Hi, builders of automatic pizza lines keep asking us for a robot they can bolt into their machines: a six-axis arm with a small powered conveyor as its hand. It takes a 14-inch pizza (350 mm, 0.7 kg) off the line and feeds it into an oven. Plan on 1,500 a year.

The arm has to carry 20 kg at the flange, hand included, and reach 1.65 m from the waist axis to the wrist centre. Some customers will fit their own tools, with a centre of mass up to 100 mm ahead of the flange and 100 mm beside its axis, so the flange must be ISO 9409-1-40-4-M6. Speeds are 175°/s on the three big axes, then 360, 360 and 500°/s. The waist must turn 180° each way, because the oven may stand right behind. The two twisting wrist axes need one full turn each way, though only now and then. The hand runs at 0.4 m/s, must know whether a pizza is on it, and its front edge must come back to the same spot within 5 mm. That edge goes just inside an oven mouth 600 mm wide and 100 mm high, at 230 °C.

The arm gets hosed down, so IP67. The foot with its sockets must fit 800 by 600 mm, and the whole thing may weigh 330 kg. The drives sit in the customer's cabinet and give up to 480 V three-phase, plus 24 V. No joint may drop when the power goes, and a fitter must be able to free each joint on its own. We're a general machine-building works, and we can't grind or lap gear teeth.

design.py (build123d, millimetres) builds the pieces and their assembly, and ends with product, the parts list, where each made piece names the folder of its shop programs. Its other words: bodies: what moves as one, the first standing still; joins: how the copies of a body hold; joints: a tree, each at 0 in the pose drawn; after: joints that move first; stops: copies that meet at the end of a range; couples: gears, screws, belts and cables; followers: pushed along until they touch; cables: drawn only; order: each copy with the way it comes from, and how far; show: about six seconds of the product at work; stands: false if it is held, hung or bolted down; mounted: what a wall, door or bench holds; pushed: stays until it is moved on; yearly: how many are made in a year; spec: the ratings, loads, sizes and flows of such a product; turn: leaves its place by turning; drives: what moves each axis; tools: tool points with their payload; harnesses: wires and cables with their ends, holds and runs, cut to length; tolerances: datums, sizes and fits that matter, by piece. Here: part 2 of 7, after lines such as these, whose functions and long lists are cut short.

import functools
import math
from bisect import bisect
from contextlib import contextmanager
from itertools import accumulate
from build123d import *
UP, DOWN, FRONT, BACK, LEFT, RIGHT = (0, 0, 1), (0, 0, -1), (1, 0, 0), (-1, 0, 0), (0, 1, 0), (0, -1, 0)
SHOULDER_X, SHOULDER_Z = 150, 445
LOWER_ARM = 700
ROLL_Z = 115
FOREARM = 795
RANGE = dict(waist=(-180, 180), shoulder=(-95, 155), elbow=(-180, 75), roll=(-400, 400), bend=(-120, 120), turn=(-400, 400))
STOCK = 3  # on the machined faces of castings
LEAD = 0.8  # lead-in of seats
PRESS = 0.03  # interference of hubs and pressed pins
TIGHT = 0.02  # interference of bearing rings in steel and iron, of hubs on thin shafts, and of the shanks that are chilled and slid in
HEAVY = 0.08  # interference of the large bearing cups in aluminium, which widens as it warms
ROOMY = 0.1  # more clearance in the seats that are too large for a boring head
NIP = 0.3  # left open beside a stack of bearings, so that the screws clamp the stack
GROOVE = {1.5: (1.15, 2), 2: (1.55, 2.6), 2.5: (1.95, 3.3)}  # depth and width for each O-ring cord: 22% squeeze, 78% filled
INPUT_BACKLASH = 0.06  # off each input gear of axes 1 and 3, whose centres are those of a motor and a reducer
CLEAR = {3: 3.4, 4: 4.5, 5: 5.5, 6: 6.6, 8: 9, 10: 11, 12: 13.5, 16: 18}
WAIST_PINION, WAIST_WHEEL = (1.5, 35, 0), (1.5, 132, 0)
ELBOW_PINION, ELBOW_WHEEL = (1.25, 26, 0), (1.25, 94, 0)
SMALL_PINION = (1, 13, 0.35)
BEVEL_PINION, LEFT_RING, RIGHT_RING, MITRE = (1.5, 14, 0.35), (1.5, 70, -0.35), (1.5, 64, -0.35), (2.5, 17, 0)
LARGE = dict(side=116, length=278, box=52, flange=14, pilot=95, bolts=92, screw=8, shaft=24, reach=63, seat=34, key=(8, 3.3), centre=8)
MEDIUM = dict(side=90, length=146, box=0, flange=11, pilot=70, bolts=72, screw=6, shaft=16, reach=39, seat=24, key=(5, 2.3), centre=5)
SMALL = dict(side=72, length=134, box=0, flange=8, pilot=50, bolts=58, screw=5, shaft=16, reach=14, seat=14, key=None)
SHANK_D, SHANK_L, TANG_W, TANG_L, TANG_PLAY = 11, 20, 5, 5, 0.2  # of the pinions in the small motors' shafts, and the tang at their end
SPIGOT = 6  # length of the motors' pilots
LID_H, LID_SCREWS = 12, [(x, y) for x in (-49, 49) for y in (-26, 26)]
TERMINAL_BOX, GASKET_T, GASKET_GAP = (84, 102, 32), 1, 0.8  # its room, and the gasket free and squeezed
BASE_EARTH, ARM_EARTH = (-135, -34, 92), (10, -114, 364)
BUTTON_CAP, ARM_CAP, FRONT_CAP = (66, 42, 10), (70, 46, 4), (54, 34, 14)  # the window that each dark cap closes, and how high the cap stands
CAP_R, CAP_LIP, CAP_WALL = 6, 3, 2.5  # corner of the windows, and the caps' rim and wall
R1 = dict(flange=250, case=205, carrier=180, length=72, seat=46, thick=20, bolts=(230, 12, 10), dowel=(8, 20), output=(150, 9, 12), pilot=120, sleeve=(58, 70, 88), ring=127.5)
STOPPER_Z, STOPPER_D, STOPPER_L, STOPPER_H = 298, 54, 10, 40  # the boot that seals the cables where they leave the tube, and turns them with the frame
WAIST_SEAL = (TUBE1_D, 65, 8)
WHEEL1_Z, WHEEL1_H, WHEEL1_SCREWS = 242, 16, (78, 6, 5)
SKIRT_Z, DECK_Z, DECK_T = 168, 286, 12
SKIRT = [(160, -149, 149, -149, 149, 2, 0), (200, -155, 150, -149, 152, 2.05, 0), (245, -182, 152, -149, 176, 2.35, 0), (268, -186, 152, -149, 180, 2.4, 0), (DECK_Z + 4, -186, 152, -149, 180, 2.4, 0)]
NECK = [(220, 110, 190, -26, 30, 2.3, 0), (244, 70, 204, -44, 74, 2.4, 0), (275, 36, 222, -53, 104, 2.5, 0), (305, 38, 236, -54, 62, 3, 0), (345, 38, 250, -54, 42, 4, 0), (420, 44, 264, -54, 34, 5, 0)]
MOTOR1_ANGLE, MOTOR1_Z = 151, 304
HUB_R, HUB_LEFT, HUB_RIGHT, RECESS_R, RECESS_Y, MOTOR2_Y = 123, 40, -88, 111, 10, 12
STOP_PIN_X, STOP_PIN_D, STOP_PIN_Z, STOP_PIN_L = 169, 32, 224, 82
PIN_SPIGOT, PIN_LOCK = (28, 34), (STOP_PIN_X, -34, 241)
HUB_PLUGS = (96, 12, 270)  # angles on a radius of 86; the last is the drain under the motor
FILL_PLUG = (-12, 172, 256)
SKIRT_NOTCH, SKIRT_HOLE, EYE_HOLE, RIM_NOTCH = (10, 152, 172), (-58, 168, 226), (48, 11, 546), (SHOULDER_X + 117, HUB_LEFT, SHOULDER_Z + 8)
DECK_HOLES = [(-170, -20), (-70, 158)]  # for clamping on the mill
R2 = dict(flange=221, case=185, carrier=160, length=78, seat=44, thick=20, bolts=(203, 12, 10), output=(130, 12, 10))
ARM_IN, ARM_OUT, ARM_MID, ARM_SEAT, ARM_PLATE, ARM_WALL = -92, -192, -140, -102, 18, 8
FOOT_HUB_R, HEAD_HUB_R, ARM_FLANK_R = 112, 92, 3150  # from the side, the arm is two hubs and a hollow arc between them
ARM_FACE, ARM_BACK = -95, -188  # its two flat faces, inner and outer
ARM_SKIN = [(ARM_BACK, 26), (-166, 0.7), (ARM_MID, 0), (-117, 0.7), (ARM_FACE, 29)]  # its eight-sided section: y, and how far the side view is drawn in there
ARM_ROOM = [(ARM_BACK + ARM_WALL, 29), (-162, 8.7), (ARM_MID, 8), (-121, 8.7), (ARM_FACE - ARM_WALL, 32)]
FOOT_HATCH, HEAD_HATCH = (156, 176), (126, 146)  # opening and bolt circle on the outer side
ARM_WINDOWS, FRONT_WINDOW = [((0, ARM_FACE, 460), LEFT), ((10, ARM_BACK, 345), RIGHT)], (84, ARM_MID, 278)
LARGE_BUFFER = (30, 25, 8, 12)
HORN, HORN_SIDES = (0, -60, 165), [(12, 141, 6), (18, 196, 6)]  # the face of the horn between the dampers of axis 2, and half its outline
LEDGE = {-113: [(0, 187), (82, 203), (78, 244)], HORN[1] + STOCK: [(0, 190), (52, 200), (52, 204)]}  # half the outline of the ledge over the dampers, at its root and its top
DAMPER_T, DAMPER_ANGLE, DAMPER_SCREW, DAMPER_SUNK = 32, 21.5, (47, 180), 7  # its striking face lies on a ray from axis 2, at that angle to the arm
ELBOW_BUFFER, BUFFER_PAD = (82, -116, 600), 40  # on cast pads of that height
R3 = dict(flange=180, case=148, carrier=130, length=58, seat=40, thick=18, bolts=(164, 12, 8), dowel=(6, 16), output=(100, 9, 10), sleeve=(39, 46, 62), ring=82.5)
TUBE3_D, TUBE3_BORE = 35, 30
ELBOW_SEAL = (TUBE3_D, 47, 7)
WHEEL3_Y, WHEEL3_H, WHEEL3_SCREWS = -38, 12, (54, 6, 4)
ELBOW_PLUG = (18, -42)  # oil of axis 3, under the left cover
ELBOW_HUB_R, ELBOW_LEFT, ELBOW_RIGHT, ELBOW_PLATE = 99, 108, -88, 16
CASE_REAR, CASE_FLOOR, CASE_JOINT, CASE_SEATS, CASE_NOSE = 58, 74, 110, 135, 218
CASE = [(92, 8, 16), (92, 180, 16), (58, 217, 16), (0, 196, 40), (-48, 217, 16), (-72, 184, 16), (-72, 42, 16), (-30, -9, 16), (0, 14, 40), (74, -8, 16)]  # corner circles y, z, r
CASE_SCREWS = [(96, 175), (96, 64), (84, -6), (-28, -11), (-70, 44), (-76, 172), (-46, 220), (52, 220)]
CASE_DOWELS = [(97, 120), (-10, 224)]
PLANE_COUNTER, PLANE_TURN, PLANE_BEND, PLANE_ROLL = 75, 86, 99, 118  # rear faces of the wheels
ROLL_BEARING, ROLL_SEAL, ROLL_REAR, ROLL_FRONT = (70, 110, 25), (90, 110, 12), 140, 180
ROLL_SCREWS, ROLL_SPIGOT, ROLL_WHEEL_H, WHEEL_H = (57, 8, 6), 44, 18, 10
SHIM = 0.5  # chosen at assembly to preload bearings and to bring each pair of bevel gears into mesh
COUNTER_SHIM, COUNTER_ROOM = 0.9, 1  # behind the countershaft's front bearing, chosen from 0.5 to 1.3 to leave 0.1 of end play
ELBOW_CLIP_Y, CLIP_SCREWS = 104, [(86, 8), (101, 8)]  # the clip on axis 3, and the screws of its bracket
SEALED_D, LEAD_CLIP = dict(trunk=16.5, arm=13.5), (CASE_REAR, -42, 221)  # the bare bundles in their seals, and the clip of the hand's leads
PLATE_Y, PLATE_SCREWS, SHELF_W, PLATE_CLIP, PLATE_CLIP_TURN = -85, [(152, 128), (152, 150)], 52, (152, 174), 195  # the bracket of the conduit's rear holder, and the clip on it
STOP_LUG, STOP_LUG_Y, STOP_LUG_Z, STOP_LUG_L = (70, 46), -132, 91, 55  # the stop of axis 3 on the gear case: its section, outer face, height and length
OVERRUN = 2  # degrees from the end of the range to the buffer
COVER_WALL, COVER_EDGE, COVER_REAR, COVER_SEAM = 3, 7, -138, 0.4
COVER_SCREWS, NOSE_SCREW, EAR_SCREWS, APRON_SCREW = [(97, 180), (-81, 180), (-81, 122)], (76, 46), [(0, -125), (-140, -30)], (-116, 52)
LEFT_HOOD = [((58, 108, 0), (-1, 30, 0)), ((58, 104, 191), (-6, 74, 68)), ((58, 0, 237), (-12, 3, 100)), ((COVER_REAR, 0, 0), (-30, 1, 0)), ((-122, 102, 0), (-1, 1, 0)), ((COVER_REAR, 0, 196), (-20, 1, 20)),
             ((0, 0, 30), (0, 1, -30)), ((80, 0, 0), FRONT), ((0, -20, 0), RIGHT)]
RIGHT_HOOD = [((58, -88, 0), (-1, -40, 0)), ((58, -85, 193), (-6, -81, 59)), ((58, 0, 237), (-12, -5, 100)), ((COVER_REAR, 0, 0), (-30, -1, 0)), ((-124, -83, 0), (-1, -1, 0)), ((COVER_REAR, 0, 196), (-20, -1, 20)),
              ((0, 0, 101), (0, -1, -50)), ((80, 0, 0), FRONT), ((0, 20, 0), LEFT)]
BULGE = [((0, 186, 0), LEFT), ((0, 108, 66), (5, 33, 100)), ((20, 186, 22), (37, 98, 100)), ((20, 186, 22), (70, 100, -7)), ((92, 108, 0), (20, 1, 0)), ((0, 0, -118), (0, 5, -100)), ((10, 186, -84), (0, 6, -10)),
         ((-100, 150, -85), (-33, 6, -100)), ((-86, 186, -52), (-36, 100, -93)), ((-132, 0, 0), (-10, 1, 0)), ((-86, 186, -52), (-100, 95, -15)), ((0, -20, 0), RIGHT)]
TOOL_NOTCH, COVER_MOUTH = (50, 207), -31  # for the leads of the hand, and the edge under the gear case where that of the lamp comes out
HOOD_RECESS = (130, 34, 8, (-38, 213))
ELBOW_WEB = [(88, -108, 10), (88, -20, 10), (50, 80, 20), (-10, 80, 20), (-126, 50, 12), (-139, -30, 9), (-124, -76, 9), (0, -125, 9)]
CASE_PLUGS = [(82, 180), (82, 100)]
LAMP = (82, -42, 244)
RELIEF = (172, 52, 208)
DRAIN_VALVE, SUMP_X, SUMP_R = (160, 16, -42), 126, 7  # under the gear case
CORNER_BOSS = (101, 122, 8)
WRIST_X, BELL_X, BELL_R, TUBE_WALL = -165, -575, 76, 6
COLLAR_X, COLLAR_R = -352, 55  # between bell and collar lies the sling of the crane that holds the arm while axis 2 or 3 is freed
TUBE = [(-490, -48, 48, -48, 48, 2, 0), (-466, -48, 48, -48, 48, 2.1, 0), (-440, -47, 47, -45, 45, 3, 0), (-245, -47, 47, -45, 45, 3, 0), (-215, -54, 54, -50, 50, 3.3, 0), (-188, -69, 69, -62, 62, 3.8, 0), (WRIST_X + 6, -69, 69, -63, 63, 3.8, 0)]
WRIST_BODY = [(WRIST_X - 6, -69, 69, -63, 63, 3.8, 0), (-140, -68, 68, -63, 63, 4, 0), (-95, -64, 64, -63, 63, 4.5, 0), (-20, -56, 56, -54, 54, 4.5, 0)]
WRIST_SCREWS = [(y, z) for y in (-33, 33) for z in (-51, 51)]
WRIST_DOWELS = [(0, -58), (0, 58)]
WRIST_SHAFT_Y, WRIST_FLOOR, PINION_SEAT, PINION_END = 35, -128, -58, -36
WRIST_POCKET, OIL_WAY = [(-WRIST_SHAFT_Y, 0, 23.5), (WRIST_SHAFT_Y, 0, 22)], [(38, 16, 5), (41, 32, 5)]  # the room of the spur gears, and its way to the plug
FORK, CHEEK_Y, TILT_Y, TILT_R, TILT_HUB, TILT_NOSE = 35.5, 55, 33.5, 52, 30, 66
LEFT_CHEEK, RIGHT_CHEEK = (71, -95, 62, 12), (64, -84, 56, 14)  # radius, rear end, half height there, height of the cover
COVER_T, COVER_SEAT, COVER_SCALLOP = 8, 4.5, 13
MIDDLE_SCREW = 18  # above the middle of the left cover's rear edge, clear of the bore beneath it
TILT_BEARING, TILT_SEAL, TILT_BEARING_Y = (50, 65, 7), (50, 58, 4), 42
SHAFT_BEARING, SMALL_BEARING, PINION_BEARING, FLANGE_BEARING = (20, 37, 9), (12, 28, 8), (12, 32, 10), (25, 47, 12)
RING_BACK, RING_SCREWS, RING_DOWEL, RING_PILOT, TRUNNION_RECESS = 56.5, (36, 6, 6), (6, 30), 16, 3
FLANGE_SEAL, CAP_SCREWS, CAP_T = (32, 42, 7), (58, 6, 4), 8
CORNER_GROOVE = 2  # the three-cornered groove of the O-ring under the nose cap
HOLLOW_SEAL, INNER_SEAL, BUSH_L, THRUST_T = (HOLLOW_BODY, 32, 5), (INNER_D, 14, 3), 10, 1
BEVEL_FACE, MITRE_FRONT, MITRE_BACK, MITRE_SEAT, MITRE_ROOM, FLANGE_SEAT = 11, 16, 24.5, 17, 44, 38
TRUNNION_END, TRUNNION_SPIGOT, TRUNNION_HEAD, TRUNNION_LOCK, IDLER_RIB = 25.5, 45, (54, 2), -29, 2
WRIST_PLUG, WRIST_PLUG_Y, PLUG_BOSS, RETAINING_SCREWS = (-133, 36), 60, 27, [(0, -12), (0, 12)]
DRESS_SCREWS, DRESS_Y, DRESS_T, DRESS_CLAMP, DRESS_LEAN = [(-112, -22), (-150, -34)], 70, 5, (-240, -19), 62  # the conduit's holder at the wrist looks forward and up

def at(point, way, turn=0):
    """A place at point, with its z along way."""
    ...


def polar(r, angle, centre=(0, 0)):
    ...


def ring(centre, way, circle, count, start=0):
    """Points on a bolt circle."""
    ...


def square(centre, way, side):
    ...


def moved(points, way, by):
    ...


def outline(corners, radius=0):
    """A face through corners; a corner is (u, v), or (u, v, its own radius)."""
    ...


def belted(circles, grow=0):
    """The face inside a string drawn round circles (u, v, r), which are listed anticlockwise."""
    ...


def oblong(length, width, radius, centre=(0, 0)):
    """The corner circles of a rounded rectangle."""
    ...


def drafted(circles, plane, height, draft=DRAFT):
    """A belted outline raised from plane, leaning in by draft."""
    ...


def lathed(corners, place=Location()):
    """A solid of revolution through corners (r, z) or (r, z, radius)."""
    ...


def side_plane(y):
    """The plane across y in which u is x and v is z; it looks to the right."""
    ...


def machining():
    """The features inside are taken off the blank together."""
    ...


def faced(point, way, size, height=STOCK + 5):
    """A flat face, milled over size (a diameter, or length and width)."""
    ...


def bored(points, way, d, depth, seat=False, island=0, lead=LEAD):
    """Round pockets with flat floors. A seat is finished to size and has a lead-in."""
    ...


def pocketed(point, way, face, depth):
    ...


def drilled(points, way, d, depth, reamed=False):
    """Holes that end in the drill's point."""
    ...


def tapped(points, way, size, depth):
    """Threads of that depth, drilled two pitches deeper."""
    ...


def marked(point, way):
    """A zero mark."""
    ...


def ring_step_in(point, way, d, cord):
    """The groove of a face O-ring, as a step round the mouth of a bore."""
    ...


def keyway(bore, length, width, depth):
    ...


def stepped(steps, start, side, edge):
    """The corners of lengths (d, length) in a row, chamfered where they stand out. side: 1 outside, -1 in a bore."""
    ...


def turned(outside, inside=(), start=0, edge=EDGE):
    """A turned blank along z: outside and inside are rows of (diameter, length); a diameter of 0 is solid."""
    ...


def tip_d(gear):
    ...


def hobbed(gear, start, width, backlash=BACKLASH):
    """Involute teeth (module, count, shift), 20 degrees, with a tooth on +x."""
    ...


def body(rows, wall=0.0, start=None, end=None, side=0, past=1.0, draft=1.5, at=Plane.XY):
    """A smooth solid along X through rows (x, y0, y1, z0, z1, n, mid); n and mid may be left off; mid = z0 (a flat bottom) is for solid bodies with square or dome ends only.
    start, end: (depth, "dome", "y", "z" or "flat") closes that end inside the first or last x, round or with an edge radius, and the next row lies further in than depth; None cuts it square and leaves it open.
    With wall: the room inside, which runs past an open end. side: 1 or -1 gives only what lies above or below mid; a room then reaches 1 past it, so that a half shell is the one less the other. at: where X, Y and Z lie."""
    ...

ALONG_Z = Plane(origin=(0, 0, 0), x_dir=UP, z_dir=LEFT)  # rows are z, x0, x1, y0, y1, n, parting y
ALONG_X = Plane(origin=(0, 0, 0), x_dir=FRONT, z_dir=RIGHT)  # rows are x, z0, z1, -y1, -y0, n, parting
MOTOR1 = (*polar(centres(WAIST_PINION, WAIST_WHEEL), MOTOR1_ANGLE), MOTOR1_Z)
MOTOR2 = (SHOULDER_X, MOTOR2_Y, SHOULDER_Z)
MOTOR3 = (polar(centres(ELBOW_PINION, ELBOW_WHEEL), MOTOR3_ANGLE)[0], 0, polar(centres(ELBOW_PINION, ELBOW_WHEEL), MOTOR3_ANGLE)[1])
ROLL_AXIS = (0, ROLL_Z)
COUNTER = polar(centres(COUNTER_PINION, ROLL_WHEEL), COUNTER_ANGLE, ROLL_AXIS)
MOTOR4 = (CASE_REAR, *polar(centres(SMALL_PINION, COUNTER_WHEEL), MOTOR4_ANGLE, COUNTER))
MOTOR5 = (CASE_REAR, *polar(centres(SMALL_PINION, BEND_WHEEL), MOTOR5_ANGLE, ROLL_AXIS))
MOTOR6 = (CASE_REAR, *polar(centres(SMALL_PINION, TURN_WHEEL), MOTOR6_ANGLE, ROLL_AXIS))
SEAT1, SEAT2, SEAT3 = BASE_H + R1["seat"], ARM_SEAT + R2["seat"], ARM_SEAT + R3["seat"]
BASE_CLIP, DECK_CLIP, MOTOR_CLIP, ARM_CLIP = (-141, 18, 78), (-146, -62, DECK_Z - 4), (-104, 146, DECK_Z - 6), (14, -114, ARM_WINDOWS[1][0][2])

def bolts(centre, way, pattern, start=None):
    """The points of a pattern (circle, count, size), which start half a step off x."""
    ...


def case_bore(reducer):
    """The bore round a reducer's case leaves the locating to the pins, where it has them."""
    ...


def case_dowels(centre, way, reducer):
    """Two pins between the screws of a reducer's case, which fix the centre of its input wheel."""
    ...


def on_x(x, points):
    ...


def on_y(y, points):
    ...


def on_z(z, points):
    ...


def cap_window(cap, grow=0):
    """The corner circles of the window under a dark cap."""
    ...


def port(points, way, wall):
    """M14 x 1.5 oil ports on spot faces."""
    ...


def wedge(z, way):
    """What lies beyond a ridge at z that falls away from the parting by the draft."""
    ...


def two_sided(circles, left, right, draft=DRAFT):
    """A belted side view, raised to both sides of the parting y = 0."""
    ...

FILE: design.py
@functools.cache
def frame_outside():
    stop = lambda angle, r: polar(r, 90 - angle, (SHOULDER_X, SHOULDER_Z))
    with BuildPart() as frame:
        add(body(SKIRT, end=(16, "flat"), at=ALONG_Z))
        add([wedge(DECK_Z + 1, 1), wedge(SKIRT_Z - STOCK - 2, -1)], mode=Mode.SUBTRACT)
        add(body(NECK, start=(8, "flat"), at=ALONG_Z))
        add(lathed([(0, HUB_RIGHT - STOCK), (HUB_R - 2.4, HUB_RIGHT - STOCK), (HUB_R, 0), (HUB_R - 1, HUB_LEFT, 4), (0, HUB_LEFT)], at((SHOULDER_X, 0, SHOULDER_Z), LEFT)))
        # the web under the hub ends in the two stops of axis 2
        rear, front = (end + math.copysign(DAMPER_ANGLE + OVERRUN + 2, end) for end in RANGE["shoulder"])
        add(two_sided([(*stop(front, 166), 7), (*stop(front, 110), 7), (*stop(rear, 110), 7), (*stop(rear, 154), 7), (56, DECK_Z - 14, 7), (130, DECK_Z - 22, 7)], 0, HUB_RIGHT))
        add(two_sided(oblong(121, 44, 10, (MOTOR1[0], MOTOR1_Z + STOCK + 3 - 22)), 128, -8))
        add(two_sided(oblong(STOPPER_D + 22, 22, 5, (0, STOPPER_Z - 11)), 38, -38))
        add(two_sided(oblong(34, 20, 5, (SHOULDER_X - 14, SHOULDER_Z + HUB_R + 2)), HUB_LEFT, -30))  # pad of the sync mark
        add(two_sided([(-8, 536, 22), (-4, 478, 20), (30, 400, 8), (90, 450, 8), (96, 545, 12)], 10, -10, 6))  # lifting eye
        add(two_sided([(-4, 528, 13), (-2, 500, 13), (20, 528, 13)], 12, -12, -6), mode=Mode.SUBTRACT)
        add(lathed([(0, RECESS_Y), (RECESS_R - 2, RECESS_Y, 6), (RECESS_R + 1, HUB_LEFT + 40), (0, HUB_LEFT + 40)], at((SHOULDER_X, 0, SHOULDER_Z), LEFT)), mode=Mode.SUBTRACT)
        add(drafted(oblong(LARGE["side"] + 6, LARGE["side"] + 6, 12, (SHOULDER_X, SHOULDER_Z)), side_plane(0), -MOTOR2_Y - STOCK, 3))
        add([lathed([(0, 0), (16, 0), (14, RECESS_Y + 11, 2), (0, RECESS_Y + 11)], at(p, LEFT)) for p in hub_plugs(0)])
    return frame.part


def hub_plugs(y):
    return on_y(y, [polar(86, angle, (SHOULDER_X, SHOULDER_Z)) for angle in HUB_PLUGS])


@functools.cache
def waist_room():
    """The core of the gear room of axis 1."""
    low, top = SEAT1 + 30, DECK_Z - DECK_T
    with BuildPart() as room:
        add(lathed([(0, SKIRT_Z - 38), (R1["flange"] / 2 + 6, SKIRT_Z - 35), (R1["flange"] / 2 + 4, SEAT1 - STOCK, 3), (R1["case"] / 2 - STOCK, SEAT1 - STOCK), (R1["case"] / 2 - STOCK - 1, low + 6), (0, low + 6)]))
        with BuildPart(mode=Mode.PRIVATE) as chamber:
            add(drafted([(8, -4, 122), (-8, 116, 44), (MOTOR1[0], MOTOR1[1], 42), (-98, -46, 44)], Plane.XY.offset(low), top - low))
            fillet(chamber.edges().group_by(Axis.Z)[0] + chamber.edges().group_by(Axis.Z)[-1], 6)
        add(chamber.part)
        add(two_sided([(98, 254, 9), (184, 288, 12), (196, 312, 12), (66, 312, 12)], 38, -30))  # the hollow of the neck
    return room.part


@functools.cache
def shoulder_room():
    """The core of the room of reducer 2."""
    return lathed([(0, HUB_RIGHT - 30), (R2["flange"] / 2 - 2, HUB_RIGHT - 30), (R2["flange"] / 2 - 1, HUB_RIGHT - STOCK), (R2["flange"] / 2 - 2, SEAT2 - STOCK, 3), (R2["case"] / 2 - STOCK, SEAT2 - STOCK), (R2["case"] / 2 - STOCK - 1, -22), (96, -20), (96, -10, 4),
                   (LARGE["pilot"] / 2 - STOCK, -10, 3), (LARGE["pilot"] / 2 - STOCK - 1, HUB_LEFT), (0, HUB_LEFT)], at((SHOULDER_X, 0, SHOULDER_Z), LEFT))


def make_frame():
    hub = lambda y: (SHOULDER_X, y, SHOULDER_Z)
    with BuildPart() as frame, machining():
        add(frame_outside())
        add([waist_room(), shoulder_room()], mode=Mode.SUBTRACT)
        # from below: reducer 1, the seal of the cable tube, the stop pin
        faced((0, 0, SKIRT_Z), DOWN, 320)
        bored([(0, 0, SEAT1 - 5)], DOWN, R1["flange"] + 2, 5)
        bored([(0, 0, SEAT1)], DOWN, case_bore(R1), 32, seat=True)
        tapped(bolts((0, 0, SEAT1), DOWN, R1["bolts"]), DOWN, 10, 19)
        drilled(case_dowels((0, 0, SEAT1), DOWN, R1), DOWN, R1["dowel"][0], R1["dowel"][1] / 2 + 2, reamed=True)
        bored([(0, 0, DECK_Z - DECK_T)], DOWN, WAIST_SEAL[1], WAIST_SEAL[2] + 1, seat=True)
        bored([(0, 0, DECK_Z - 3)], DOWN, STOPPER_D, STOPPER_Z - DECK_Z + 4)
        bored([(STOP_PIN_X, 0, STOP_PIN_Z - 8)], DOWN, STOP_PIN_D + 1, 8)
        bored([(STOP_PIN_X, 0, STOP_PIN_Z)], DOWN, PIN_SPIGOT[0], PIN_SPIGOT[1] + 1, seat=True)
        # from above: motor 1 and the cable clips
        pocketed((MOTOR1[0] - 4, MOTOR1[1], MOTOR1_Z + 8), UP, belted(oblong(130, 164, 10)), 8)
        bored([MOTOR1], UP, LARGE["pilot"], SPIGOT + 2, seat=True)
        bored(moved([MOTOR1], DOWN, SPIGOT + 2), UP, 62, 26)
        tapped(square(MOTOR1, UP, LARGE["bolts"]), UP, 8, 18)
        bored(moved([DECK_CLIP, MOTOR_CLIP], UP, 8), UP, 20, 8)
        tapped([DECK_CLIP, MOTOR_CLIP], UP, 6, 12)
        drilled(on_z(DECK_Z + 1, DECK_HOLES), UP, CLEAR[6], 72)
        # from the right: reducer 2
        faced(hub(HUB_RIGHT), RIGHT, 2 * HUB_R + 4)
        bored([hub(HUB_RIGHT)], RIGHT, R2["flange"] + 4, SEAT2 - HUB_RIGHT)
        bored([hub(SEAT2)], RIGHT, case_bore(R2), 38, seat=True)
        tapped(bolts(hub(SEAT2), RIGHT, R2["bolts"]), RIGHT, 10, 19)
        bored(moved([PIN_LOCK], RIGHT, 10), RIGHT, 14, 10)
        tapped([PIN_LOCK], RIGHT, 8, 23)
        # from the left: motor 2 and the oil plugs
        pocketed(hub(MOTOR2_Y + 12), LEFT, belted(oblong(LARGE["side"] + 12, LARGE["side"] + 12, 10)), 12)
        bored([hub(MOTOR2_Y)], LEFT, LARGE["pilot"], MOTOR2_Y + 12, seat=True)
        tapped(square(MOTOR2, LEFT, LARGE["bolts"]), LEFT, 8, 13)
        port(hub_plugs(RECESS_Y + 8), LEFT, 33)
        port([FILL_PLUG], LEFT, 18)
        bored([SKIRT_NOTCH], LEFT, 24, 10)
        bored([SKIRT_HOLE], LEFT, 12, 16)
        drilled([EYE_HOLE], LEFT, CLEAR[6], 24)
        pocketed(RIM_NOTCH, LEFT, belted(oblong(28, 14, 5)), 5)
        # zero marks of axes 1 and 2
        marked((0, -149, 176), RIGHT)
        marked((SHOULDER_X + HUB_R - 2, -80, SHOULDER_Z), FRONT)
    return frame.part


# ================================================================ lower arm
ARM_HUBS = ((0, FOOT_HUB_R, R2, FOOT_HATCH), (LOWER_ARM, HEAD_HUB_R, R3, HEAD_HATCH))


def arm_outline(inset):
    """The side view: round both hubs, and along the hollow arcs that touch them."""
    foot, head = ARM_FLANK_R + FOOT_HUB_R, ARM_FLANK_R + HEAD_HUB_R
    z = (foot ** 2 - head ** 2 + LOWER_ARM ** 2) / (2 * LOWER_ARM)
    centre = Vector(math.sqrt(foot ** 2 - z ** 2), z)
    flank = [centre + (Vector(0, v) - centre).normalized() * (ARM_FLANK_R + inset) for v in (0, z, LOWER_ARM)]
    back = [Vector(-p.X, p.Y) for p in flank[::-1]]
    return Wire([Edge.make_three_point_arc(*points) for points in (flank, (flank[2], (0, LOWER_ARM + HEAD_HUB_R - inset), back[0]), back, (back[2], (0, inset - FOOT_HUB_R), flank[0]))])


def arm_body(layers):
    return Solid.make_loft([side_plane(y) * arm_outline(inset) for y, inset in layers], ruled=True)


def both_halves(half):
    """An outline that is the same before and behind u = 0."""
    return half + [(-u, *rest) for u, *rest in half[::-1] if u]


@functools.cache
def arm_outside():
    with BuildPart() as arm:
        add(arm_body(ARM_SKIN))
        for z, r, _, _ in ARM_HUBS:
            add(lathed([(0, ARM_OUT - STOCK), (r - 11, ARM_OUT - STOCK), (r - 5, ARM_MID), (r - 8, ARM_IN + STOCK), (0, ARM_IN + STOCK)], at((0, 0, z), LEFT)))
        add([lathed([(0, ARM_SEAT - 6), (reducer["output"][0] / 2 - 14, ARM_SEAT - 6, 3), (reducer["output"][0] / 2 - 11, ARM_IN + 5), (0, ARM_IN + 5)], at((0, 0, z), LEFT)) for z, _, reducer, _ in ARM_HUBS], mode=Mode.SUBTRACT)
        # the ledge and the horn that back the two dampers of axis 2
        add(Solid.make_loft([(side_plane(y) * outline(both_halves(half))).outer_wire() for y, half in LEDGE.items()], ruled=True))
        add(drafted(both_halves(HORN_SIDES), side_plane(ARM_FACE - 4), ARM_FACE - 4 - HORN[1] - STOCK))
        # the pads of the two buffers of axis 3
        x, y, z = ELBOW_BUFFER
        add(drafted(oblong(2 * (x + 7), BUFFER_PAD, 4, (0, z)), side_plane(ARM_MID), ARM_MID - y - BUFFER_PAD / 2 + 2))
    return arm.part


@functools.cache
def arm_room():
    with BuildPart() as room:
        add(arm_body(ARM_ROOM))
        for z, r, _, hatch in ARM_HUBS:
            place = at((0, 0, z), LEFT)
            add(lathed([(0, ARM_SEAT - ARM_PLATE - 2), (r - 16, ARM_SEAT - ARM_PLATE - 2, 6), (r - 2, ARM_IN), (0, ARM_IN)], place), mode=Mode.SUBTRACT)
            add(lathed([(0, ARM_OUT), (r + 1, ARM_OUT), (r - 15, ARM_OUT + 17, 5), (0, ARM_OUT + 17)], place), mode=Mode.SUBTRACT)
            add(lathed([(0, ARM_OUT - 30), (hatch[0] / 2 - 0.5, ARM_OUT - 30), (hatch[0] / 2 + 0.5, ARM_OUT - STOCK), (hatch[0] / 2, ARM_OUT + 24), (0, ARM_OUT + 24)], place))
        add([lathed([(0, 0), (r + 5, 0), (r, ARM_IN - y + STOCK, 3), (0, ARM_IN - y + STOCK)], at((x, ARM_IN, z), RIGHT)) for (x, y, z), r in ((ARM_CLIP, 13), (ARM_EARTH, 9))], mode=Mode.SUBTRACT)
        add([lathed([(0, -24), (12, -24, 3), (15, 6), (0, 6)], at(buffer_seats(ELBOW_BUFFER, way[0])[0], way)) for way in (FRONT, BACK)], mode=Mode.SUBTRACT)
    return room.part


def clamping_holes(hubs=ARM_HUBS):
    """In the recesses of the two seats."""
    return [p for z, _, reducer, _ in hubs for p in ring((0, ARM_SEAT - 6, z), LEFT, reducer["output"][0] - 40, 4)]


def buffer_seats(place, side):
    return [(side * place[0], *place[1:])]


def damper_screws(y):
    return [(side * DAMPER_SCREW[0], y, DAMPER_SCREW[1]) for side in (1, -1)]


def make_lower_arm():
    with BuildPart() as arm, machining():
        add(arm_outside())
        add(arm_room(), mode=Mode.SUBTRACT)
        for z, r, reducer, hatch in ARM_HUBS:
            faced((0, ARM_IN, z), LEFT, 2 * r - 10, STOCK + 1)
            bored([(0, ARM_IN, z)], LEFT, reducer["carrier"] + ROOMY, ARM_IN - ARM_SEAT, seat=True)
            drilled(bolts((0, ARM_SEAT, z), LEFT, reducer["output"]), LEFT, CLEAR[10], ARM_PLATE + 3)
            faced((0, ARM_OUT, z), RIGHT, 2 * r - 4, STOCK + 1)
            bored(bolts((0, ARM_SEAT - ARM_PLATE - 5, z), LEFT, reducer["output"]), RIGHT, 22, 5)
            tapped(ring((0, ARM_OUT, z), RIGHT, hatch[1], 4, 45), RIGHT, 5, 10)
        faced(HORN, LEFT, 150)
        tapped(damper_screws(ARM_FACE), LEFT, 5, ARM_WALL + 2)
        drilled(clamping_holes(ARM_HUBS[:1]), LEFT, CLEAR[6], ARM_PLATE)
        tapped(clamping_holes(ARM_HUBS[1:]), LEFT, 8, ARM_PLATE)  # these lie in the oil, and are plugged
        bored([(0, ARM_SEAT - 6, LOWER_ARM)], LEFT, TUBE3_D, ARM_PLATE - 3, seat=True)
        bored([(0, ARM_SEAT - ARM_PLATE - 5, LOWER_ARM)], RIGHT, 46, 5)
        for point, way in ARM_WINDOWS:
            pocketed(point, way, belted(cap_window(ARM_CAP)), ARM_WALL + 2)
        pocketed(moved([FRONT_WINDOW], FRONT, 8)[0], FRONT, belted(cap_window(FRONT_CAP, CAP_LIP + 1)), 8)
        pocketed(FRONT_WINDOW, FRONT, belted(cap_window(FRONT_CAP)), ARM_WALL + 2)
        bored(moved([ARM_CLIP], RIGHT, 6), RIGHT, 28, 6)
        tapped([ARM_CLIP], RIGHT, 6, 12)
        bored(moved([ARM_EARTH], RIGHT, 6), RIGHT, 22, 6)
        tapped([ARM_EARTH], RIGHT, 5, 11)
        for side, way in ((1, FRONT), (-1, BACK)):
            bored(moved(buffer_seats(ELBOW_BUFFER, side), way, 12), way, LARGE_BUFFER[0] + 2, 12)
            tapped(buffer_seats(ELBOW_BUFFER, side), way, LARGE_BUFFER[2], LARGE_BUFFER[3] + 2)
        marked((FOOT_HUB_R - 7, -104, 0), FRONT)
        marked((7 - HEAD_HUB_R, -104, LOWER_ARM), BACK)
    return arm.part


# ================================================================ elbow
GEAR_ROOM = [(72, 12, 14), (72, 176, 14), (42, 198, 14), (-30, 176, 22), (0, ROLL_Z, 64), (*COUNTER, 49)]


@functools.cache
def elbow_outside():
    with BuildPart() as elbow:
        with BuildPart(mode=Mode.PRIVATE) as case:
            extrude(Plane.YZ.offset(CASE_REAR - 8) * belted(CASE), 70)
            rear, front, lean = CASE_REAR - STOCK, CASE_JOINT + STOCK + 1, 120 * math.tan(math.radians(1.1))
            extrude(Plane.XY.offset(-50) * outline([(rear, 0), (rear + lean, -120), (front - lean, -120), (front, 0), (front - lean, 120), (rear + lean, 120)]), 300, mode=Mode.INTERSECT)
        add(case.part)
        add(lathed([(0, ELBOW_RIGHT - STOCK), (ELBOW_HUB_R - 2, ELBOW_RIGHT - STOCK), (ELBOW_HUB_R + 0.4, 0), (0, 0)], at((0, 0, 0), LEFT)))
        add(two_sided(oblong(46, 40, 5, (LAMP[0], LAMP[2] + STOCK + 1 - 20)), 8, LAMP[1] - 24))  # pad of the lamp
        add(two_sided(ELBOW_WEB, STOCK, -ELBOW_PLATE))
        add(two_sided([(MOTOR3[0], MOTOR3[2], 54), (-20, -10, 40)], 0, -52, 4))
        add(lathed([(0, -34), (8, -34), (7, 0, 2), (0, 0)], at(CORNER_BOSS, LEFT)))
    return elbow.part


@functools.cache
def elbow_rooms():
    """The cores of the gear case and of the room of reducer 3."""
    with BuildPart() as gears:
        add(drafted(GEAR_ROOM, Plane.YZ.offset(CASE_JOINT + 35), CASE_FLOOR - 1 - CASE_JOINT - 35, 0.6))
        fillet(gears.edges().group_by(Axis.X)[0], 3)
    with BuildPart() as reducer:
        add(lathed([(0, ELBOW_RIGHT - 30), (R3["flange"] / 2 - 2, ELBOW_RIGHT - 30), (R3["flange"] / 2 - 1, ELBOW_RIGHT - STOCK), (R3["flange"] / 2 - 2, SEAT3 - STOCK, 3), (R3["case"] / 2 - STOCK, SEAT3 - STOCK), (R3["case"] / 2 - STOCK - 0.5, -42), (65, -42), (64, -ELBOW_PLATE, 4), (0, -ELBOW_PLATE)], at((0, 0, 0), LEFT)))
        add(drafted([(MOTOR3[0], MOTOR3[2], 22), (-30, -16, 30)], side_plane(-ELBOW_PLATE), 26))
    return [gears.part, reducer.part]


def make_elbow_housing():
    hub = lambda y: (0, y, 0)
    with BuildPart() as elbow, machining():
        add(elbow_outside())
        add(elbow_rooms(), mode=Mode.SUBTRACT)
        # front: joint of the gear case
        faced((CASE_JOINT, 10, 105), FRONT, (210, 280))
        tapped(on_x(CASE_JOINT, CASE_SCREWS), FRONT, 8, 17)
        drilled(on_x(CASE_JOINT, CASE_DOWELS), FRONT, 8, 12, reamed=True)
        bored([(CASE_FLOOR - 1, *COUNTER)], FRONT, SMALL_BEARING[1], SMALL_BEARING[2] - 1, seat=True)
        bored([(CASE_FLOOR - SMALL_BEARING[2], *COUNTER)], FRONT, 22, 1.5)
        # rear: the three wrist motors and the cover
        pocketed((CASE_REAR - 4, 0, 0), BACK, outline([(21, 40, 10), (125, 40, 10), (125, -250, 10), (-105, -250, 10), (-105, -110, 10), (21, -110)][::-1]), 4)
        for motor in (MOTOR4, MOTOR5, MOTOR6):
            bored([motor], BACK, SMALL["pilot"], SPIGOT + 1, seat=True)
            bored(moved([motor], FRONT, SPIGOT + 1), BACK, 24, 11)
            tapped(square(motor, BACK, SMALL["bolts"]), BACK, 5, 10)
        tapped(on_x(CASE_REAR, COVER_SCREWS), BACK, 5, 10)
        tapped(on_x(CASE_REAR, CLIP_SCREWS), BACK, 5, 10)
        tapped([LEAD_CLIP], BACK, 6, 12)
        # right: reducer 3 and the seal of the cable tube
        faced(hub(ELBOW_RIGHT), RIGHT, 2 * ELBOW_HUB_R)
        bored([hub(ELBOW_RIGHT)], RIGHT, R3["flange"] + 4, SEAT3 - ELBOW_RIGHT)
        bored([hub(SEAT3)], RIGHT, case_bore(R3), 20, seat=True)
        tapped(bolts(hub(SEAT3), RIGHT, R3["bolts"]), RIGHT, 8, 14)
        drilled(case_dowels(hub(SEAT3), RIGHT, R3), RIGHT, R3["dowel"][0], R3["dowel"][1] / 2 + 2, reamed=True)
        bored([hub(-ELBOW_PLATE)], RIGHT, ELBOW_SEAL[1], 9, seat=True)
        bored([hub(9 - ELBOW_PLATE)], RIGHT, TUBE3_D + 3, 11)
        tapped(on_y(-ELBOW_PLATE, [APRON_SCREW]), RIGHT, 5, 10)
        # left: motor 3, its cover and the oil plugs
        pocketed((0, STOCK + 1, 0), LEFT, outline([(-165, -115), (53, -115), (53, 27), (115, 27), (115, 150), (-165, 150)]), STOCK + 1)
        bored([MOTOR3], LEFT, MEDIUM["pilot"], SPIGOT + 1, seat=True)
        bored(moved([MOTOR3], RIGHT, SPIGOT + 1), LEFT, 40, 11)
        tapped(square(MOTOR3, LEFT, MEDIUM["bolts"]), LEFT, 6, 10.5)
        tapped(on_y(0, EAR_SCREWS) + on_y(ELBOW_LEFT, [NOSE_SCREW]), LEFT, 5, 10)
        port(on_y(ELBOW_LEFT - 3, CASE_PLUGS), LEFT, 27)
        tapped(on_y(0, [ELBOW_PLUG]), LEFT, 14, ELBOW_PLATE + 4)
        # top: the lamp
        faced((LAMP[0], -30, LAMP[2]), UP, (56, 90))
        tapped([LAMP], UP, 8, 12)
        marked((2 - ELBOW_HUB_R, -80, 0), BACK)
    return elbow.part


@functools.cache
def gear_case_outside():
    with BuildPart() as case:
        add(drafted(CASE, Plane.YZ.offset(CASE_JOINT - STOCK), 58))
        top = case.faces().sort_by(Axis.X)[-1]
        add(Solid.make_loft([top.outer_wire(), (Plane.YZ.offset(188) * belted([(0.8 * y, ROLL_Z + 0.76 * (z - ROLL_Z), 0.8 * r) for y, z, r in CASE])).outer_wire()], ruled=True))
        add(lathed([(0, 170), (BELL_R + 3, 170), (BELL_R, CASE_NOSE + STOCK), (0, CASE_NOSE + STOCK)], at((0, *ROLL_AXIS), FRONT)))
        add(drafted(oblong(*STOP_LUG, 6, (STOP_LUG_Y + STOP_LUG[0] / 2, STOP_LUG_Z)), Plane.YZ.offset(CASE_JOINT - STOCK), STOP_LUG_L + STOCK))
        x, y, z = DRAIN_VALVE
        add(drafted(oblong(2 * y + 6, 72, 5, (1, z + 19)), Plane.YZ.offset(CASE_JOINT - STOCK), x + 17 - CASE_JOINT + STOCK))  # the sump
        for y, z in CASE_SCREWS:  # the screws lie in notches
            out = Vector(y - 10, z - 105).normalized() * 30
            add(drafted([(y, z, 10), (y + out.X, z + out.Y, 12)], Plane.YZ.offset(CASE_SEATS + 1.5), 60, -2), mode=Mode.SUBTRACT)
    return case.part


@functools.cache
def gear_case_room():
    """The core: the room of the roll wheel, the bore of the bearings, and the way to the drain valve."""
    with BuildPart() as room:
        for height in (ROLL_REAR - 1 - CASE_JOINT + STOCK, -20):
            add(drafted([(66, 20, 16), (68, 170, 14), (0, ROLL_Z, 82), (*COUNTER, 24)], Plane.YZ.offset(CASE_JOINT - STOCK), height, 2))
        fillet(room.edges().group_by(Axis.X)[-1], 3)
        for pocket in ([(74, 138, 6), (71, 170, 9), (42, 184, 10)], [(67, 22, 13), (73, 88, 6), (48, 26, 11)]):
            with BuildPart() as hollow:
                add(drafted(pocket, Plane.YZ.offset(ROLL_REAR - 8), 42, 2))
                fillet(hollow.edges().group_by(Axis.X)[-1], 3)
        add(lathed([(0, CASE_JOINT), (48, CASE_JOINT), (45.5, CASE_NOSE + 25), (0, CASE_NOSE + 25)], at((0, *ROLL_AXIS), FRONT)))
        for end in ((SUMP_X, COUNTER[1] - 12), DRAIN_VALVE[::2]):
            extrude(side_plane(0) * belted([(SUMP_X, DRAIN_VALVE[2], SUMP_R), (*end, SUMP_R)]), SUMP_R, both=True)
    return room.part

def make_gear_case():
    """Its joint face is sealed with anaerobic flange sealant. The underside of its lug meets the front buffer of the lower arm squarely, and the lug's back the rear one."""
    axis = lambda x: [(x, *ROLL_AXIS)]
    with BuildPart() as case, machining():
        add(gear_case_outside())
        add(gear_case_room(), mode=Mode.SUBTRACT)
        faced((CASE_JOINT, -12, 90), BACK, (254, 310))
        bored(axis(ROLL_REAR - 1), BACK, ROLL_BEARING[1] - HEAVY, ROLL_BEARING[2] + 1 + SHIM, seat=True)
        bored([(ROLL_REAR - 1, *COUNTER)], BACK, SMALL_BEARING[1], SMALL_BEARING[2] + COUNTER_ROOM, seat=True)
        bored([(ROLL_REAR - 1 + SMALL_BEARING[2] + COUNTER_ROOM, *COUNTER)], BACK, 20, 1.5)
        drilled(on_x(CASE_JOINT, CASE_SCREWS), BACK, CLEAR[8], CASE_SEATS - CASE_JOINT + 3)
        drilled(on_x(CASE_JOINT, CASE_DOWELS), BACK, 8, 12, reamed=True)
        faced(axis(CASE_NOSE)[0], FRONT, 2 * BELL_R + 6)
        bored(axis(CASE_NOSE), FRONT, ROLL_BEARING[1] - HEAVY, CASE_NOSE - ROLL_FRONT, seat=True)
        bored(axis(ROLL_FRONT), FRONT, 100, 16)
        bored(on_x(CASE_SEATS + 3, CASE_SCREWS), FRONT, 16, 3)
        strike = Rot(0, 0, RANGE["elbow"][1] + OVERRUN - 90) * belted(oblong(STOP_LUG_L + 40, 34, 10, (116, ELBOW_BUFFER[0] + LARGE_BUFFER[1] - 17)))
        pocketed((0, STOP_LUG_Y, 0), RIGHT, strike, ELBOW_RIGHT - 1 - STOP_LUG_Y)
        pocketed((PLATE_SCREWS[0][0] + 10, PLATE_Y - 5, 146), RIGHT, belted(oblong(48, 58, 6)), 5)
        tapped(on_y(PLATE_Y, PLATE_SCREWS), RIGHT, 5, 10)
        bored(moved([RELIEF], UP, 26), UP, 22, 26)
        tapped([RELIEF], UP, 10, 11.5)
        drilled([RELIEF], UP, 6, 28)  # on into the gear room
        bored(moved([DRAIN_VALVE], LEFT, 6), LEFT, 22, 6)
        tapped([DRAIN_VALVE], LEFT, 10, 13)
        marked((CASE_NOSE - 6, 0, ROLL_Z + BELL_R + 0.5), UP)
    return case.part


# ================================================================ forearm and wrist
JOURNAL_END = ROLL_REAR - FOREARM
FOREARM_STEPS = [(ROLL_BEARING[0] + TIGHT, ROLL_FRONT + ROLL_BEARING[2] - ROLL_REAR), (ROLL_SEAL[0], BELL_X + FOREARM - ROLL_FRONT - ROLL_BEARING[2])]


@functools.cache
def forearm_outside():
    shoulder = JOURNAL_END + FOREARM_STEPS[0][1]
    with BuildPart() as tube:
        add(body(TUBE, at=ALONG_X))
        lean = 80 * math.tan(math.radians(1.1))
        extrude(Plane.XY.offset(-90) * outline([(WRIST_X + STOCK + 1, 0), (WRIST_X + STOCK + 1 - lean, -80), (0, -80), (0, 80), (WRIST_X + STOCK + 1 - lean, 80)]), 180, mode=Mode.SUBTRACT)
        add(lathed([(0, JOURNAL_END - 5.5), (38, JOURNAL_END - 2), (38, shoulder - 4, 3), (48, shoulder - 2), (48, BELL_X - 5, 3), (BELL_R, BELL_X - 2), (BELL_R - 1, -498, 14), (52, -476, 20), (44, -452), (0, -452)], at((0, 0, 0), FRONT)))
        add(lathed([(0, COLLAR_X), (44, COLLAR_X), (COLLAR_R, COLLAR_X + 4, 2), (COLLAR_R, COLLAR_X + 14, 2), (44, COLLAR_X + 22), (0, COLLAR_X + 22)], at((0, 0, 0), FRONT)))
    return tube.part


@functools.cache
def forearm_room():
    with BuildPart() as room:
        add(body([*TUBE[1:4], (-215, -48, 48, -46, 46, 3, 0), (-182 + TUBE_WALL, -48, 48, -48, 48, 3, 0)], TUBE_WALL, end=(16, "flat"), past=14, at=ALONG_X))
        add(lathed([(0, JOURNAL_END - 35), (19, JOURNAL_END - 35), (19, JOURNAL_END + 20), (25, JOURNAL_END + 28), (25, BELL_X - 16), (36, BELL_X + 12, 6), (BELL_R - 8, BELL_X + 12, 6), (BELL_R - 8, -502, 10), (36, -474), (13, -474), (13, WRIST_X + 35), (0, WRIST_X + 35)], at((0, 0, 0), FRONT)))
    return room.part


def make_forearm():
    with BuildPart() as tube, machining():
        add(forearm_outside())
        add(forearm_room(), mode=Mode.SUBTRACT)
        journal(FOREARM_STEPS, JOURNAL_END)
        ring_step_in((JOURNAL_END, 0, 0), BACK, ROLL_SPIGOT, 1.5)
        bored([(JOURNAL_END, 0, 0)], BACK, ROLL_SPIGOT, 8, seat=True)
        tapped(bolts((JOURNAL_END, 0, 0), FRONT, ROLL_SCREWS), BACK, 6, 15)
        faced((WRIST_X, 0, 0), FRONT, (140, 150))
        bored([(WRIST_X, 0, 0)], FRONT, SHAFT_BEARING[1] - TIGHT, SHAFT_BEARING[2] + NIP, seat=True)
        bored([(WRIST_X - SHAFT_BEARING[2] - NIP, 0, 0)], FRONT, HOLLOW_SEAL[1], HOLLOW_SEAL[2] + 1 - NIP, seat=True)
        marked((BELL_X + 7, 0, BELL_R), UP)
        drilled(on_x(WRIST_X, WRIST_SCREWS), FRONT, CLEAR[8], 24)
        drilled(on_x(WRIST_X, WRIST_DOWELS), FRONT, 8, 12, reamed=True)
        for way in (UP, DOWN):  # pockets for the heads of the wrist's screws
            for y, z in WRIST_SCREWS:
                if z * way[2] > 0:
                    pocketed((WRIST_X - 53, y * 1.15, 72 * way[2]), way, belted(oblong(66, 36, 5.5)), 72 - abs(z) + 7.5)
    return tube.part


def journal(steps, start):
    """The seats of the forearm's bearings and seal, turned from the casting."""
    shape = stepped(steps, start, 1, LEAD)[:-2] + [(steps[-1][0] / 2, BELL_X), (BELL_R + 5, BELL_X), (BELL_R + 5, start - 8), (0, start - 8), (0, start)]
    add(lathed(shape, at((0, 0, 0), FRONT)), mode=Mode.SUBTRACT)


def cheek(size, grow=0):
    r, rear, half, _ = size
    return [(0, 0, r + grow), (rear + 14, half - 14, 14 + grow), (rear + 14, 14 - half, 14 + grow)]


def cheek_screws(size):
    r, rear, half, _ = size
    return [polar(r - 8, a) for a in (20, 66, 114, -20, -66, -114)] + [(rear + 15, z) for z in (19 - half, half - 19, *[MIDDLE_SCREW] * (size == LEFT_CHEEK))]


def tilt_profile(grow, side):
    return [(0, -side), (TILT_HUB + grow, -side), (TILT_HUB + 1 + grow, -17 - grow, 3), (TILT_R - 0.4 + grow, -12 - grow, 4), (TILT_R + grow, 0), (TILT_R - 0.4 + grow, 12 + grow, 4), (TILT_HUB + 1 + grow, 17 + grow, 3), (TILT_HUB + grow, side), (0, side)]


@functools.cache
def wrist_outside():
    with BuildPart() as wrist:
        add(body(WRIST_BODY, at=ALONG_X))
        lean = 80 * math.tan(math.radians(1.1))
        extrude(Plane.XY.offset(-90) * outline([(WRIST_X - STOCK - 1, 0), (WRIST_X - STOCK - 1 + lean, 80), (-200, 80), (-200, -80), (WRIST_X - STOCK - 1 + lean, -80)]), 180, mode=Mode.SUBTRACT)
        add(two_sided(cheek(LEFT_CHEEK, 1.1), CHEEK_Y + STOCK, 0, 1.1) + two_sided(cheek(RIGHT_CHEEK, 1.1), 0, -CHEEK_Y - STOCK, 1.1))
        add(lathed([(0, -20), (PLUG_BOSS / 2 + 0.6, -20), (PLUG_BOSS / 2, STOCK, 1), (0, STOCK)], at(on_y(WRIST_PLUG_Y, [WRIST_PLUG])[0], LEFT)))  # a whole seat for the oil plug's seal
    return wrist.part


@functools.cache
def wrist_room():
    """The core of the fork: what the tilt body sweeps, and the pockets above and below the wrist shafts."""
    limit = RANGE["bend"][1] + 1
    with BuildPart() as room:
        extrude(side_plane(0) * outline([(0, 0), polar(115, -limit), (110, -100), (110, 100), polar(115, limit)]), FORK, both=True)
        add([Rot(0, side * limit, 0) * Solid.make_cylinder(FORK - 0.2, 115, Plane.YZ) for side in (-1, 1)])
        add(lathed(tilt_profile(2, FORK), at((0, 0, 0), LEFT)))
        for side in (-1, 1):
            add(drafted(oblong(120, 50, 8, (-76, 0)), Plane.XY.offset(side * 27), side * 70, -3))
    return room.part


def wrist_ring(grow):
    """The line of the O-ring round the wrist's gear room, seen from behind."""
    return belted([(y, -z, r) for y, z, r in (OIL_WAY[1], *WRIST_POCKET[::-1])], grow)


def make_wrist_housing():
    shafts = lambda x: [(x, side * WRIST_SHAFT_Y, 0) for side in (1, -1)]
    with BuildPart() as wrist, machining():
        add(wrist_outside())
        add(wrist_room(), mode=Mode.SUBTRACT)
        # rear: gear pocket and the bores of the two wrist shafts
        faced((WRIST_X, 0, 0), BACK, (140, 150))
        pocketed((WRIST_X, 0, 0), BACK, wrist_ring(GROOVE[2][1]), GROOVE[2][0])
        for room in (WRIST_POCKET, OIL_WAY):
            pocketed((WRIST_X, 0, 0), BACK, belted([(y, -z, r) for y, z, r in room]), WRIST_FLOOR - WRIST_X)
        bored(shafts(WRIST_FLOOR), BACK, PINION_BEARING[1], PINION_SEAT - WRIST_FLOOR, seat=True)
        bored(shafts(PINION_SEAT), BACK, 25.5, PINION_END - PINION_SEAT - 6)
        bored(shafts(PINION_END - 6), BACK, 22.5, 6)
        tapped(on_x(WRIST_FLOOR, RETAINING_SCREWS), BACK, 4, 8)
        tapped(on_x(WRIST_X, WRIST_SCREWS), BACK, 8, 17)
        drilled(on_x(WRIST_X, WRIST_DOWELS), BACK, 8, 12, reamed=True)
        # cheeks: ring gear, bearing and seal of the tilt body
        for side, way, size, gear in ((1, LEFT, LEFT_CHEEK, LEFT_RING), (-1, RIGHT, RIGHT_CHEEK, RIGHT_RING)):
            centre = lambda y: [(0, side * y, 0)]
            pocketed(centre(CHEEK_Y + 10)[0], way, outline([(size[1] - 0.5, -85), (85, -85), (85, 85), (size[1] - 0.5, 85)]), 10)
            ring_step_in(centre(CHEEK_Y)[0], way, gear[0] * gear[1] + 4, 1.5)
            bored(centre(CHEEK_Y), way, gear[0] * gear[1] + 4, CHEEK_Y - TILT_BEARING_Y - TILT_BEARING[2])
            bored(centre(TILT_BEARING_Y + TILT_BEARING[2]), way, gear[0] * gear[1] + 4, 8, island=TILT_BEARING[1] + 6)
            bored(centre(TILT_BEARING_Y + TILT_BEARING[2]), way, TILT_BEARING[1] - PRESS, TILT_BEARING[2], seat=True)
            bored(centre(TILT_BEARING_Y), way, TILT_SEAL[1], TILT_SEAL[2] + 1, seat=True)
            bored(centre(TILT_BEARING_Y - TILT_SEAL[2] - 1), way, TILT_SEAL[0] + 2, 3)
            tapped(on_y(side * CHEEK_Y, cheek_screws(size)), way, 5, 9)
        port(on_y(WRIST_PLUG_Y, [WRIST_PLUG]), LEFT, 14)
        bored(on_y(DRESS_Y, DRESS_SCREWS), LEFT, 14, 10)
        tapped(on_y(DRESS_Y - 10, DRESS_SCREWS), LEFT, 6, 11.5)
        marked((RIGHT_CHEEK[0], -41, 0), FRONT)
    return wrist.part


@functools.cache
def tilt_outside():
    with BuildPart() as tilt:
        add(lathed(tilt_profile(0, TILT_Y + 2), at((0, 0, 0), LEFT)))
        add(lathed([(0, 0), (TILT_Y - 0.3, 1), (TILT_Y - 0.3, TILT_NOSE + 1.5), (0, TILT_NOSE + 5)], at((0, 0, 0), FRONT)))
    return tilt.part


def make_tilt_body():
    with BuildPart() as tilt, machining():
        add(tilt_outside())
        faced((TILT_NOSE, 0, 0), FRONT, 2 * TILT_Y + 4)
        bored([(TILT_NOSE, 0, 0)], FRONT, FLANGE_BEARING[1], TILT_NOSE - FLANGE_SEAT, seat=True, lead=CORNER_GROOVE - NIP)
        bored([(TILT_NOSE - 2 * FLANGE_BEARING[2] - 4, 0, 0)], FRONT, MITRE_ROOM, 62)
        tapped(bolts((TILT_NOSE, 0, 0), FRONT, CAP_SCREWS), FRONT, 4, 9)
        for side, way in ((1, LEFT), (-1, RIGHT)):
            faced((0, side * TILT_Y, 0), way, 2 * TILT_HUB + 6)
        bored([(0, TILT_Y, 0)], LEFT, TILT_BEARING[0], TRUNNION_RECESS, seat=True)
        tapped(bolts((0, TILT_Y - TRUNNION_RECESS, 0), LEFT, RING_SCREWS), LEFT, 6, 14)
        drilled(ring((0, TILT_Y - TRUNNION_RECESS, 0), LEFT, RING_SCREWS[0], 2), LEFT, 6, 6, reamed=True)
        bored([(0, -TILT_Y, 0)], RIGHT, TRUNNION_SPIGOT - 2 * PRESS, TILT_Y - TRUNNION_END + 12, seat=True)
        tapped([(0, TRUNNION_LOCK, TILT_HUB + 1)], UP, 4, 10)
    return tilt.part


@functools.cache
def cheek_cover_blank(size):
    r, dome = size[0], size[3]
    with BuildPart() as cover:
        add(drafted(cheek(size), Plane.XY.offset(-1.5), COVER_T + 1.5, 4))
        fillet(cover.edges().group_by(Axis.Z)[-1], 3)
        add(lathed([(0, 2), (r - 17, 2), (r - 18, COVER_T), (34, dome, 20), (0, dome)]))
        add(lathed([(0, -2), (r - 16, -2), (r - 17, 3.5, 1.5), (29, 4, 2), (26, dome - 3.3, 2), (0, dome - 3.3)]), mode=Mode.SUBTRACT)
        add(lathed([(8, dome), (9, dome - 0.5), (10, dome)]), mode=Mode.SUBTRACT)
    return cover.part


def cheek_cover(size):
    screws = [(x, -z) for x, z in cheek_screws(size)]
    with BuildPart() as cover:
        add(cheek_cover_blank(size))
        faced((-10, 0, 0), DOWN, (190, 160), 4)
        bored(on_z(size[3], [(x, y) for x, y in screws if x < 0]), UP, COVER_SCALLOP, size[3] - COVER_SEAT)
        for x, y in screws:
            if x > 0:  # round the nose the scallops are open to the rim
                pocketed((0, 0, size[3]), UP, belted([(k * x, k * y, COVER_SCALLOP / 2) for k in (1, 1.2)]), size[3] - COVER_SEAT)
        drilled(on_z(COVER_SEAT, screws), UP, CLEAR[5], COVER_SEAT + 2)
    return cover.part


def make_left_wrist_cover():
    return cheek_cover(LEFT_CHEEK)


def make_right_wrist_cover():
    return cheek_cover(RIGHT_CHEEK)


LID = [(*polar(62, a + b), 7) for a in (0, 90, 180, 270) for b in (-35, 35)]


@functools.cache
def motor_lid_blank():
    with BuildPart() as lid:
        add(drafted(LID, Plane.XY.offset(-1.5), LID_H + 1.5, 3))
        fillet(lid.edges().group_by(Axis.Z)[-1], 3)
        with BuildPart(mode=Mode.SUBTRACT) as hollow:
            add(drafted(oblong(TERMINAL_BOX[0] - 4, TERMINAL_BOX[1] - 2, TERMINAL_BOX[2]), Plane.XY.offset(-1.5), LID_H - 3.5, 5))
            fillet(hollow.edges().group_by(Axis.Z)[-1], 2.5)
    return lid.part


def make_motor_lid():
    with BuildPart() as lid:
        add(motor_lid_blank())
        faced((0, 0, 0), DOWN, (124, 124), 4)
        bored(on_z(LID_H, LID_SCREWS), UP, 10, 5)
        drilled(on_z(LID_H - 5, LID_SCREWS), UP, CLEAR[5], LID_H)
    return lid.part


# ================================================================ elbow covers
def faceted(facets, inset):
    """The body behind facets (a point, the outward direction), moved in by inset, with its edges rounded."""
    solid = Solid.make_box(800, 800, 800, Plane((-400, -400, -400)))
    for point, way in facets:
        solid = solid.split(Plane(point, z_dir=way).offset(-COVER_EDGE), Keep.BOTTOM)
    return solid.offset_3d(None, COVER_EDGE - inset, kind=Kind.ARC)


def scallop(y, z, wall):
    """The pocket of a screw along x, open to the side; with a wall, it runs out past the cover's front."""
    side = math.copysign(1, y)
    pocket = drafted(oblong(40 + 3 * wall, 13 + 2 * wall, 3 + wall, (CASE_REAR - 24 + wall / 2, z)), side_plane(y - side * (6.5 + wall)), -side * 40, -2)
    return pocket.fillet(COVER_WALL / 2 + wall, pocket.faces().sort_by(Axis((0, 0, 0), (0, side, 0)))[0].edges())


def screw_slot(y, z):
    side = math.copysign(1, y)
    return drafted([(y, z, CLEAR[5] / 2), (y + side * 30, z, CLEAR[5] / 2 + 0.6)], Plane.YZ.offset(CASE_REAR - 6), 8, 0)


@functools.cache
def cover_bodies(side):
    """The outside of the left (1) or right (-1) cover, and the room in it."""
    places, out = [(y, z) for y, z in COVER_SCREWS if y * side > 0], []
    for inset in (0, COVER_WALL):
        with BuildPart() as part:
            add(hood := faceted(LEFT_HOOD if side > 0 else RIGHT_HOOD, inset))
            split(bisect_by=Plane.YZ.offset(CASE_REAR), keep=Keep.BOTTOM)
            if side > 0:
                add(faceted(BULGE, inset))
                extrude(side_plane(ELBOW_LEFT) * outline([(CASE_REAR, COVER_MOUTH), (150, COVER_MOUTH), (150, 150), (CASE_REAR, 150)]), 200, mode=Mode.SUBTRACT)
                add(lathed([(0, 3 - inset), (5.5 + inset, 3 - inset), (7.5 + inset, 70), (0, 70)], at(on_y(ELBOW_LEFT, [NOSE_SCREW])[0], LEFT)), mode=Mode.SUBTRACT)
            if side > 0 and not inset:
                add(drafted(oblong(*HOOD_RECESS), side_plane(40), -80, -2).split(Plane(LEFT_HOOD[1][0], z_dir=LEFT_HOOD[1][1]).offset(-0.8), Keep.TOP), mode=Mode.SUBTRACT)
            split(bisect_by=side_plane(min(side * COVER_SEAM, 0)), keep=Keep.BOTTOM if side > 0 else Keep.TOP)
            for y, z in places:
                add(pocket := scallop(y, z, 0.8 * inset), mode=Mode.SUBTRACT)
                if inset:  # round where the pocket stands on the wall
                    fillet([edge for edge in part.edges() if all(body.shell().distance_to(edge @ 0.5) < 0.001 for body in (pocket, hood))], COVER_WALL / 2)
        out.append(part.part)
    return out


def cover_ears(side):
    """Flat on the two faces of the elbow's plate."""
    if side > 0:
        return [drafted([(x, z, 7), (x - 8 * a, z - 8 * b, 7)], side_plane(0), -4, 1) for (x, z), (a, b) in zip(EAR_SCREWS, ((0, -1), (-1, 0)))]
    return [drafted([(*APRON_SCREW, 8), (-34, 104, 2), (COVER_REAR + 8, 104, 2)], side_plane(-ELBOW_PLATE), COVER_WALL, 1)]


def cover_holes(side):
    holes = [screw_slot(y, z) for y, z in COVER_SCREWS if y * side > 0]
    if side < 0:
        holes.append(drafted(oblong(104, 70, 2, (COVER_REAR + 56.5, 73)), side_plane(2), ELBOW_PLATE + 2, 1))  # a window behind the apron
        holes.append(drafted(oblong(20, 30, 2, (CASE_REAR + 6, 96)), side_plane(2), 100, 0.5))  # clear of the cast face under motor 6
        holes.append(drafted(oblong(34, 18, 6, TOOL_NOTCH), side_plane(-56), 40, -1))
    places = on_y(0, EAR_SCREWS) + on_y(ELBOW_LEFT, [NOSE_SCREW]) if side > 0 else on_y(-ELBOW_PLATE, [APRON_SCREW])
    return holes + [at(p, (0, side, 0)) * Solid.make_cylinder(CLEAR[5] / 2, 4) for p in places]


def elbow_cover(side):
    outside, room = cover_bodies(side)
    with BuildPart() as cover:
        add([outside, *cover_ears(side)])
        add([room, *cover_holes(side)], mode=Mode.SUBTRACT)
    return cover.part


def make_left_elbow_cover():
    return elbow_cover(1)


def make_right_elbow_cover():
    return elbow_cover(-1)


# ================================================================ gears and shafts
def motor_pinion(gear, motor, width):
    """Drawn onto the keyed shaft of its motor, hub first, by a spindle in the shaft's centre thread, which spares the motor's bearings."""
    with BuildPart() as pinion, machining():
        turned([(round(gear[0] * (gear[1] - 5.5)), motor["seat"] - width), (tip_d(gear), width)], [(motor["shaft"] - PRESS, motor["seat"])])
        hobbed(gear, motor["seat"] - width, width, INPUT_BACKLASH)
        keyway(motor["shaft"], motor["seat"], *motor["key"])
    return pinion.part


def make_waist_pinion():
    return motor_pinion(WAIST_PINION, LARGE, WHEEL1_H + 2)


def make_elbow_pinion():
    return motor_pinion(ELBOW_PINION, MEDIUM, WHEEL3_H + 2)


def centre_wheel(gear, reducer, width, pattern):
    """Screwed to the hollow input of a reducer."""
    with BuildPart() as wheel, machining():
        turned([(tip_d(gear), width)], [(reducer["sleeve"][0] + 6, width)])
        hobbed(gear, 0, width, INPUT_BACKLASH)
        drilled(bolts((0, 0, width), UP, pattern), UP, CLEAR[pattern[2]], width + 1)
    return wheel.part


def make_waist_wheel():
    return centre_wheel(WAIST_WHEEL, R1, WHEEL1_H, WHEEL1_SCREWS)


def make_elbow_wheel():
    return centre_wheel(ELBOW_WHEEL, R3, WHEEL3_H, WHEEL3_SCREWS)


def shank_pinion(first, last):
    """Chilled in liquid nitrogen and slid into the warmed shaft of a small motor, which spares its bearings the press; the tang at its end lies in a slot there.
    Its teeth lie from first to last in the gear case."""
    nose, end = CASE_REAR + SMALL["reach"], -SHANK_L - TANG_L
    with BuildPart() as pinion:
        turned([(SHANK_D + TIGHT, first - nose - end), (tip_d(SMALL_PINION), last - first)], start=end)
        for side in (-1, 1):
            pocketed((0, 0, end), DOWN, belted(oblong(SHANK_D + 10, 8, 3, (0, side * ((TANG_W - TANG_PLAY) / 2 + 4)))), TANG_L)
        hobbed(SMALL_PINION, first - nose, last - first)
    return pinion.part


def make_short_pinion():
    return shank_pinion(PLANE_COUNTER - 1, PLANE_TURN + WHEEL_H + 1)


def make_long_pinion():
    return shank_pinion(PLANE_BEND - 1, PLANE_BEND + WHEEL_H + 1)
